Repair shops and makers of heavy axles still run hubs built around an old inch-size bearing. They need a steady supply of its inner half: the cone of a single-row tapered roller bearing, with its rollers, sold without the cup. It is driven onto a tapered shaft seat up to a shoulder, often in the field, and then slid into a cup already in the hub. It must therefore arrive as one unit that loses nothing when lifted or turned over. A second bearing facing the other way takes reverse thrust. The hub supplies the grease and seals, and a nut sets the end play.

Shaft, washer and cup exist already and can't change. Positions are measured from the shaft shoulder.

| Item | Target or limit |
|---|---|
| Yearly volume | 20,000 |
| Works cost | at most €15 |
| Mass | at most 1.0 kg |
| Shaft seat | 53.975 mm at the shoulder, narrowing 1:12 on diameter; bore tolerance +0.013/0 |
| Shaft shoulder | 72 mm diameter, 3.5 mm fillet |
| Width, back face to front face | 36.957 ±0.1 mm |
| Nut washer on the front face | 68 mm diameter; moving parts must clear it |
| Axial room | 42 mm |
| Cup raceway | cone of 11.2° a side, 92.0 mm diameter at 20 mm; runs from 8 to 36 mm |
| Life (ISO 281, 90% survival) | 200 million turns at 25 kN radial with 7 kN thrust |
| Shock load (ISO 76 static rating) | 140 kN radial |
| Speed in grease | 3,000 rpm |
| Temperature | -30 to 120 °C |

**Design reasoning**

**1. What the cup and the loads settle**

The cup cone is 92.0 mm across at 20 mm from the shoulder and slopes 11.2°. Its apex is therefore 20 + 46/tan 11.2° = 252.3 mm from the back face. Raceway, rollers and cup must share that apex, or the rollers slide as they turn.

- **Working load.** Thrust over radial load is 7/25 = 0.28, below 1.5 × tan 11.2° = 0.297, so the life sum uses the plain 25 kN. For 200 million turns the dynamic rating must be 25 × 200^0.3 = 123 kN.
- **Shock.** With 15 rollers, the most loaded one carries 4.08 × 140/(15 × cos 11.2°) = 38.8 kN. I size the contacts for 150 kN, which puts about 41.5 kN on that roller.

**2. Roller size: one angle between a thin ring and a short life**

With the apex fixed, the roller's taper also sets its diameter. I choose 1.6° a side. The roller axis then slopes 9.6° and the raceway 8°. The roller is 2 × 248 × tan 1.6° = 13.85 mm across at its large end and 12.43 mm at its small end.

- At 2° a side the rollers are about 16.4 mm in the middle. The ring is left with 2.3 mm of wall at the raceway's small end, which is little more than two 1 mm hardened cases.
- At 1.3° they are 10.7 mm and eighteen fit. The dynamic rating falls to about 116 kN and life to about 165 million turns.

The length is what the ring's width leaves between two ribs: 25.5 mm, with 21.9 mm bearing on the raceway.

**3. Fifteen rollers**

- Static rating: 44 × 0.836 × 15 × 21.9 × 13.14 × cos 11.2° = 156 kN.
- Dynamic rating: 1.1 × 88 × (21.9 × cos 11.2°)^(7/9) × 15^0.75 × 13.14^(29/27) = about 128 kN.
- Life: (128/25)^(10/3) = about 230 million turns.

Fourteen rollers give about 194 million turns and miss. Sixteen cut the mean width of the cage's bridges from 4.6 to 3.5 mm, under the 1.5 sheet thicknesses that punching wants.

At 41.5 kN the raceway's line pressure is 190.6 × √(41,500/21.9 × 0.182) = about 3,540 MPa, against the 4,000 MPa on which the static rating rests. The flank is ground with a crown that drops 0.03 mm where the raceway ends, to unload the edges. It is too slight to draw. I estimate that it raises the peak to 3,800 MPa, still to be tested.

**4. Stopping the rollers' creep toward the large end**

Cup and raceway differ by 3.2°, so load squeezes each roller toward its large end, the most loaded one with 38.8 × sin 3.2° = 2.2 kN. A large rib takes this in sliding contact.

- The roller's end is a sphere of 210 mm radius, 85% of its distance from the apex. The rib's land slopes 8.2°. They touch 1.8 mm above the raceway, clear of the roller's corner and 0.7 mm inside the land's outer edge.
- Beyond the land the rib falls away by 0.3 mm to draw in oil.
- The rib stops at 77 mm diameter. Carried out to the rollers' outer edge, at 96 mm, it would add about 17,500 mm³, or 137 g. That takes the cone past 1.0 kg and fills the cage's place.

**5. One unit, yet possible to assemble**

A small rib, 65.2 mm in diameter, overlaps the rollers by 1.5 mm and clears their seated ends by 0.3 mm. The cage keeps the rollers from lifting over it.

- A rib low enough to slip past rollers in a finished cage would also let them slip off again. So the cage is made with bowed bridges and pressed straight after the ring is in.
- A machined brass cage would space the rollers as well, but fifteen milled pockets work against €15. A moulded polyamide cage would spend its life near its heat limit at 120 °C. Pressed steel suits both.

The sheet is 2.5 mm thick and lies parallel to the roller axes, from 1.2 to 3.7 mm outside them. Over most of their length the windows are 0.9 mm narrower than the rollers. The bridges' edges are bevelled at 20°, too steep to wedge a roller, with 0.1 mm of play. A roller can lift 0.1/sin 20° = 0.3 mm.

Toward the small end the windows flare to 0.2 mm wider than the roller, so that it can tip outward at assembly. The bridges don't hold the last millimetre or so of the roller; the 20 mm next to its large end does most of that work.

**6. Seat and faces**

The bore follows the 1:12 taper. Its 5.5 mm back corner clears the 3.5 mm shaft fillet and still leaves a band about 3.7 mm wide on the 72 mm shoulder. The cage has no inward flange at the small end, so its rim, 75.1 mm inside, passes around the 68 mm washer.

**7. Making 20,000 rings, 20,000 cages and 300,000 rollers**

- **Ring: case-hardening steel 16MnCr5.** The taper stretches it and shocks hit it, so it needs a tough core under a hard face. It is turned from seamless tube in two chuckings, case hardened about 1 mm deep, then ground on bore, faces, raceway and large rib. Reliefs at both ends of the raceway give the wheel's corner somewhere to run out. Tube wastes about half its weight, but needs no forging dies.
- **Rollers: the same steel.** At this count they are cold headed from wire, tumbled and case hardened. Flank and large end are ground. The taper lets them leave the die, and a 6 mm recess leaves only a band of the large end to grind. Each set is sorted to 0.0025 mm on diameter so that the rollers share the load.
- **Cage: soft steel DC01.** A disc is blanked and drawn to a cone. Before trim stock is added, the blank is about 135 mm across for an 80 mm small end, a ratio of 1.7, which one draw can take. Windows are cut after the draw, the edges tumbled, and the bevels pressed.

**8. Bought in**

Only tube, wire, strip, rust-preventive oil and wrapping are bought. The unit has no fasteners, springs or seals.

**9. Order of assembly**

1. Wash and gauge the ring; take fifteen rollers of one grade.
2. Lay the bowed cage small end down and put the rollers into its windows from inside.
3. Lower the ring in, small end first. The rollers tip out 1.5 mm at their small ends to pass the rib.
4. Press the bridges straight in a closing die.
5. Count the rollers, check play and the stand in a master cup, then oil and wrap.

**10. Check against the brief**

| Target | Verdict |
|---|---|
| 20,000 a year | To be tested; the processes are chosen for this number |
| Works cost €15 | Not costed; tube, headed rollers and the pressed cage serve it. Material, machine time and tools must be priced before release |
| Mass 1.0 kg | Met: ring 0.40, rollers 0.40, cage 0.08, together 0.88 kg |
| Shaft seat | Met as drawn: 53.975 mm +0.013/0 at the back face, 1:12; the fit is open, see below |
| Shoulder and fillet | Met: 5.5 mm corner over the 3.5 mm fillet, 3.7 mm band on the shoulder |
| Width 36.957 ±0.1 mm | Met as drawn: the front face is held to 0.05 mm |
| Washer | Met: 3.5 mm clear with the cage centred, more than 2.5 mm with it pushed aside |
| Axial room 42 mm | Met: the cage reaches 37.4 mm, or 37.9 mm at the end of its play |
| Cup raceway | Met as drawn: the rollers span 8.9 to 34.0 mm of its 8 to 36 mm; assembled width with a stock cup to be tested |
| Life | Met by calculation: 230 million turns |
| Shock 140 kN | Rating met by calculation: 156 kN; strength under the case not yet shown, see below |
| 3,000 rpm | To be tested, up to the design speed of 3,500 rpm |
| -30 to 120 °C | Met for the steel, tempered near 180 °C |
| Stays one unit | To be tested: I estimate up to 0.95 mm of lift with the cage pushed aside, against 1.5 mm of overlap |

One scatter I accept, and two points that stay open:

- Taper and shoulder compete for the seat: 0.013 mm on the bore is worth 0.16 mm along the shaft. The shoulder stops a ring at the upper limit while it is still up to 0.013 mm loose on a nominal shaft. The buyer must give the shaft's tolerance and say whether that play is allowed.
- The small-rib gap will scatter, by estimate from 0.16 to 0.44 mm.
- The core just below the case may yield under 150 kN: 1.2 mm down I estimate 845 MPa, or 965 MPa at the crown's peak, against about 900 MPa at yield. At 140 kN the crown's peak still gives about 900 MPa, which leaves no margin. Before release the case must go deeper than 1 mm, or the steel must have a stronger core; a hardness survey must then confirm it.

design.py (build123d, millimetres) builds the pieces and their assembly, and ends with product, the parts list, where each made piece names the folder of its shop programs. Its other words: bodies: what moves as one, the first standing still; joints: a tree, each at 0 in the pose drawn; couples: gears, screws, belts and cables; order: each copy with the way it comes from, and how far; show: about six seconds of the product at work; set: formed after fitting; part_of: the larger machine; yearly: how many are made in a year; spec: the ratings, loads, sizes and flows of such a product; aside: pushed off its place meanwhile; tolerances: datums, sizes and fits that matter, by piece.

FILE: design.py
"""Tapered roller bearing cone: inner ring, fifteen rollers and a pressed cage, standing on its back face."""
from math import cos, radians, sin, tan

from build123d import *


# Rolling geometry: raceway, rollers and the mating cup share one apex on the axis
APEX_Z = 252.3
REACH = 248  # from the apex to a roller's large end
CUP_ANGLE = 11.2
ROLLER_TAPER = 1.6  # a side
RACE_ANGLE = CUP_ANGLE - 2 * ROLLER_TAPER
AXIS_ANGLE = RACE_ANGLE + ROLLER_TAPER
ROLLERS = 15
PITCH = 360 / ROLLERS
FIRST_ROLLER = -92.5

# Roller
ROLLER_D = 2 * REACH * tan(radians(ROLLER_TAPER))  # at the large end
ROLLER_GRADE = 0.0025  # the fifteen of one cone are sorted to within this on the diameter, so that they share the load
ROLLER_LENGTH = 25.5
ROLLER_CORNER = 1.1
CROWN_DROP = 0.03  # of the ground flank where the raceway ends, to unload its edges; drawn straight
END_RADIUS = 210  # spherical large end, 85% of its distance from the apex
DIMPLE_D, DIMPLE_DEPTH = 6, 0.8  # in both ends

# Inner ring
BORE, BORE_TAPER = 53.975, 1 / 12  # +0.013/0 at the back face; mates with a 2 1/8 in shaft seat of taper 1:12
WIDTH = 36.957
BACK_RADIUS = 5.5
MOUTH_WIDTH, MOUTH_DEPTH = 0.7, 1.3
FACE_R = 29.75
BEVEL_ANGLE, BEVEL_RADIUS = 20, 0.6
SMALL_RIB_R = 32.6
SMALL_RIB_GAP, SMALL_RIB_EDGE = 0.3, 0.3  # to the seated rollers, and the radius of the edge that stops them
LARGE_RIB_R, BACK_CHAMFER = 38.5, 0.8
RIB_ANGLE = 8.2  # the large rib meets the rollers' ends 1.8 above the raceway
LAND_R, WEDGE_DROP = 37, 0.3  # outside its ground land the rib falls away, to draw in oil
RELIEF_LENGTH, RELIEF_DEPTH, RELIEF_RADIUS = 2, 0.9, 0.8  # grinding reliefs, depth to the sharp corner

# Cage
SHEET = 2.5
CAGE_R = 40.1  # outside, at the small end; the wall runs parallel to the rollers' axes
CAGE_BOTTOM, CAGE_TOP, RIM_RADIUS = 3, 37.4, 0.8
SIDE_PLAY = 0.1  # between a roller and each bridge
TOP_PLAY, BOTTOM_PLAY = 0.2, 0.5  # at the rollers' ends; the cage hangs toward the large ones
TOP_CORNER, BOTTOM_CORNER = 1, 0.5  # of a window
WINDOW_GRIP = 0.45  # a side, by which a window is narrower than its roller
GRIP_LENGTH = 20
WING_ANGLE = 20  # the bridges' edges are coined to a bevel for the rollers, too steep to wedge them
WINDOW_ENDS = (-BOTTOM_PLAY, ROLLER_LENGTH + TOP_PLAY)  # along the roller


def bore_r(z):
    return (BORE - z * BORE_TAPER) / 2


def race_r(z):
    return (APEX_Z - z) * tan(radians(RACE_ANGLE))


def roller_r(z):
    """Radius of a roller at z from its large end."""
    return ROLLER_D / 2 - z * tan(radians(ROLLER_TAPER))


def large_rib_z(r):
    """Height of the large rib's land, which is tangent to the rollers' spherical ends."""
    axis, rib = radians(AXIS_ANGLE), radians(RIB_ANGLE)
    touch_r = (REACH - END_RADIUS) * sin(axis) + END_RADIUS * sin(rib)
    touch_z = APEX_Z - (REACH - END_RADIUS) * cos(axis) - END_RADIUS * cos(rib)
    return touch_z + (r - touch_r) * tan(rib)


def seat(k):
    """Place of roller k: origin in its large end, z toward the apex, x outward."""
    return Rot(Z=FIRST_ROLLER + k * PITCH) * Pos(Z=APEX_Z) * Rot(Y=-AXIS_ANGLE) * Pos(Z=-REACH)


BEVEL_Z = WIDTH - (SMALL_RIB_R - FACE_R) * tan(radians(BEVEL_ANGLE))
SMALL_RIB_Z = (APEX_Z - (REACH - ROLLER_LENGTH - SMALL_RIB_GAP) / cos(radians(AXIS_ANGLE))
               + (SMALL_RIB_R - SMALL_RIB_EDGE) * tan(radians(AXIS_ANGLE)))
ROOT_Z = APEX_Z - REACH * cos(radians(RACE_ANGLE))  # where the raceway would meet the large rib
RACE_FROM, RACE_TO = ROOT_Z + RELIEF_LENGTH, SMALL_RIB_Z - RELIEF_LENGTH
LARGE_RELIEF = (race_r(ROOT_Z) - RELIEF_DEPTH, large_rib_z(race_r(ROOT_Z) - RELIEF_DEPTH))
SMALL_RELIEF = (race_r(SMALL_RIB_Z) - RELIEF_DEPTH, SMALL_RIB_Z)
LAND_Z = large_rib_z(LAND_R)


def make_inner_ring():
    bore_back, rib_back = (bore_r(0), 0), (LARGE_RIB_R, 0)
    rib_edge, shoulder = (SMALL_RIB_R, SMALL_RIB_Z), (SMALL_RIB_R, BEVEL_Z)
    with BuildPart() as ring:
        with BuildSketch(Plane.XZ) as section:
            Polygon(bore_back, rib_back, (LARGE_RIB_R, LAND_Z - WEDGE_DROP), (LAND_R, LAND_Z),
                    LARGE_RELIEF, (race_r(RACE_FROM), RACE_FROM), (race_r(RACE_TO), RACE_TO), SMALL_RELIEF,
                    rib_edge, shoulder, (FACE_R, WIDTH), (bore_r(WIDTH) + MOUTH_WIDTH, WIDTH),
                    (bore_r(WIDTH - MOUTH_DEPTH), WIDTH - MOUTH_DEPTH), align=None)
            for corner, radius in ((bore_back, BACK_RADIUS), (shoulder, BEVEL_RADIUS), (rib_edge, SMALL_RIB_EDGE),
                                   (LARGE_RELIEF, RELIEF_RADIUS), (SMALL_RELIEF, RELIEF_RADIUS)):
                fillet(section.vertices().sort_by_distance(corner)[0], radius)
            chamfer(section.vertices().sort_by_distance(rib_back)[0], BACK_CHAMFER)
        revolve()
    return ring.part


def make_roller(stock=0, corner=ROLLER_CORNER):
    """stock: what is left on the flank and the large end for grinding."""
    ball = (DIMPLE_D**2 / 4 + DIMPLE_DEPTH**2) / (2 * DIMPLE_DEPTH)
    with BuildPart() as roller:
        with BuildSketch(Plane.XZ) as section:
            Polygon((0, -stock), (roller_r(-stock) + stock, -stock),
                    (roller_r(ROLLER_LENGTH) + stock, ROLLER_LENGTH), (0, ROLLER_LENGTH), align=None)
            with Locations((0, END_RADIUS - stock)):
                Circle(END_RADIUS, mode=Mode.INTERSECT)
            fillet(section.vertices().sort_by(Axis.X)[-2:], corner)
            with Locations((0, DIMPLE_DEPTH - ball), (0, ROLLER_LENGTH - DIMPLE_DEPTH + ball)):
                Circle(ball, mode=Mode.SUBTRACT)
        revolve()
    return roller.part


def cage_r(z):
    return CAGE_R + (CAGE_TOP - z) * tan(radians(AXIS_ANGLE))


def make_cage():
    bottom, top = WINDOW_ENDS
    edge = [(roller_r(z) - WINDOW_GRIP, z) for z in (bottom, GRIP_LENGTH)] + [(roller_r(top) + SIDE_PLAY, top)]
    with BuildPart() as pocket:  # placed like a roller
        with BuildSketch(Plane.YZ) as window:
            Polygon(*edge, *[(-y, z) for y, z in reversed(edge)], align=None)
            fillet(window.vertices().group_by(Axis.Y)[0], BOTTOM_CORNER)
            fillet(window.vertices().group_by(Axis.Y)[-1], TOP_CORNER)
        extrude(amount=ROLLER_D / 2, both=True)
        with BuildSketch(*[Plane.YZ.rotated((0, 0, turn)) for turn in (-WING_ANGLE, 180 + WING_ANGLE)]) as wing:
            Polygon(*[(roller_r(z) + SIDE_PLAY, z) for z in WINDOW_ENDS], (0, top), (0, bottom), align=None)
            fillet(wing.vertices(), BOTTOM_CORNER)
        extrude(amount=ROLLER_D / 2, both=True)
    wall = SHEET / cos(radians(AXIS_ANGLE))
    outside = [(cage_r(z), z) for z in (CAGE_BOTTOM, CAGE_TOP)]
    with BuildPart() as cage:
        with BuildSketch(Plane.XZ) as section:
            Polygon(*outside, *[(r - wall, z) for r, z in reversed(outside)], align=None)
            fillet(section.vertices().sort_by_distance(outside[1])[0], RIM_RADIUS)
        revolve()
        with Locations(*[seat(k) for k in range(ROLLERS)]):
            add(pocket.part, mode=Mode.SUBTRACT)
    return cage.part


if __name__ == "__main__":
    roller = make_roller()
    assembly = Compound(children=[
        Location() * make_inner_ring(),  # Inner ring-1
        Location() * make_cage(),  # Cage-1
        *[seat(k) * roller for k in range(ROLLERS)],  # Roller
    ])

SPIN = sin(radians(RACE_ANGLE)) / sin(radians(ROLLER_TAPER))  # turns of a roller for one turn of the cage
# How far the rollers' small ends lift in the bowed cage as the small rib passes; in the closed cage they lift 0.3
LIFT = (SMALL_RIB_R - race_r(SMALL_RIB_Z - SMALL_RIB_GAP - ROLLER_CORNER)) / cos(radians(AXIS_ANGLE))
BORE_MIDDLE = (BACK_RADIUS + WIDTH - MOUTH_DEPTH) / 2
names = [f"Roller-{k + 1}" for k in range(ROLLERS)]
outward = [Plane(seat(k)).x_dir for k in range(ROLLERS)]
rolling = {"drive": "spin 1", "friction": True, "planet": True}

product = {
    "name": "Tapered roller bearing cone",
    "yearly": 20000,
    "part_of": "axle hub",
    "pieces": {
        "Inner ring": {"folder": "inner_ring", "material": "case-hardening steel 16MnCr5", "finish": "steel"},
        "Roller": {"folder": "roller", "material": "case-hardening steel 16MnCr5", "finish": "steel"},
        "Cage": {"folder": "cage", "material": "steel DC01", "finish": "dark grey steel", "set": True},
    },
    "bodies": {"ring": ["Inner ring-1"], "cage": ["Cage-1"], **{name.lower(): [name] for name in names}},
    # There are no pivots: the rollers float in their windows, and the cage rides on them, clear of the ring
    "joints": [
        {"name": "orbit", "type": "hinge", "on": "ring", "moves": "cage", "at": [0, 0, WIDTH / 2], "axis": [0, 0, 1]},
        *[{"name": f"spin {k + 1}", "type": "hinge", "on": "cage", "moves": names[k].lower(),
           "at": (seat(k) * Pos(Z=ROLLER_LENGTH / 2)).position, "axis": Plane(seat(k)).z_dir} for k in range(ROLLERS)],
    ],
    "couples": [
        {"follows": "orbit", "ratio": 1 / SPIN, "between": ["Inner ring-1", "Roller-1"], **rolling},
        *[{"follows": f"spin {k + 1}", "ratio": 1, "between": [names[k], "Inner ring-1"], **rolling} for k in range(1, ROLLERS)],
    ],
    # Built small end down, from rollers of one grade. The bridges stay bowed until the ring is in, and are pressed straight last.
    "order": [
        {"put": ["Cage-1"]},
        *[{"put": [name], "from": -way, "travel": 20} for name, way in zip(names, outward)],
        {"put": ["Inner ring-1"], "from": [0, 0, -1], "travel": 45, "aside": {name: way * LIFT for name, way in zip(names, outward)}},
    ],
    # Inch class 4. "features" are measured from the datums; "gauged" are the cones and spheres, which are compared with masters
    "tolerances": {
        "Inner ring": {"general": "ISO 2768-mK", "datums": [[LAND_R - 2, 0, 0]],
                       "features": [{"at": [0, 0, BORE_MIDDLE], "d": 2 * bore_r(BORE_MIDDLE), "size": [0, 0.013], "ra": 0.8},
                                    {"at": [FACE_R - 1, 0, WIDTH], "place": 0.05, "ra": 0.4}],
                       "gauged": {"bore": {"arc_minutes": 0.5, "roundness": 0.005},
                                  "raceway": {"size": [-0.007, 0.007], "arc_minutes": 1, "roundness": 0.003, "runout to bore": 0.01, "ra": 0.2},
                                  "large rib": {"place": 0.02, "arc_minutes": 5, "runout to raceway": 0.004, "ra": 0.2},
                                  "stand with its rollers in a master cup": {"size": [0, 0.102]}}},
        "Roller": {"general": "ISO 2768-fH",
                   "features": [{"at": [0, 0, ROLLER_LENGTH / 2], "d": 2 * roller_r(ROLLER_LENGTH / 2), "size": [-0.005, 0.005], "ra": 0.2}],
                   "gauged": {"flank": {"spread in a set": ROLLER_GRADE, "arc_minutes": 0.5, "roundness": 0.0012},
                              "large end": {"radius": [-10, 10], "runout to flank": 0.004, "ra": 0.2}}},
        "Cage": {"general": "ISO 2768-mK", "gauged": {"lift of a roller, set by the closing die's stroke": {"size": [-0.1, 0.1]}}},
    },
    "spec": {"size": [95, 95, 37], "grams": 866, "celsius": [-30, 120], "rpm": 3500,
             "loads": [{"on": "Inner ring-1", "newtons": 41500, "at": [race_r(WIDTH / 2), 0, WIDTH / 2],
                        "way": [-cos(radians(RACE_ANGLE)), 0, -sin(radians(RACE_ANGLE))]}]},
    "show": [{"move": {"spin 1": 360 * SPIN}, "seconds": 6, "steady": True}],
}
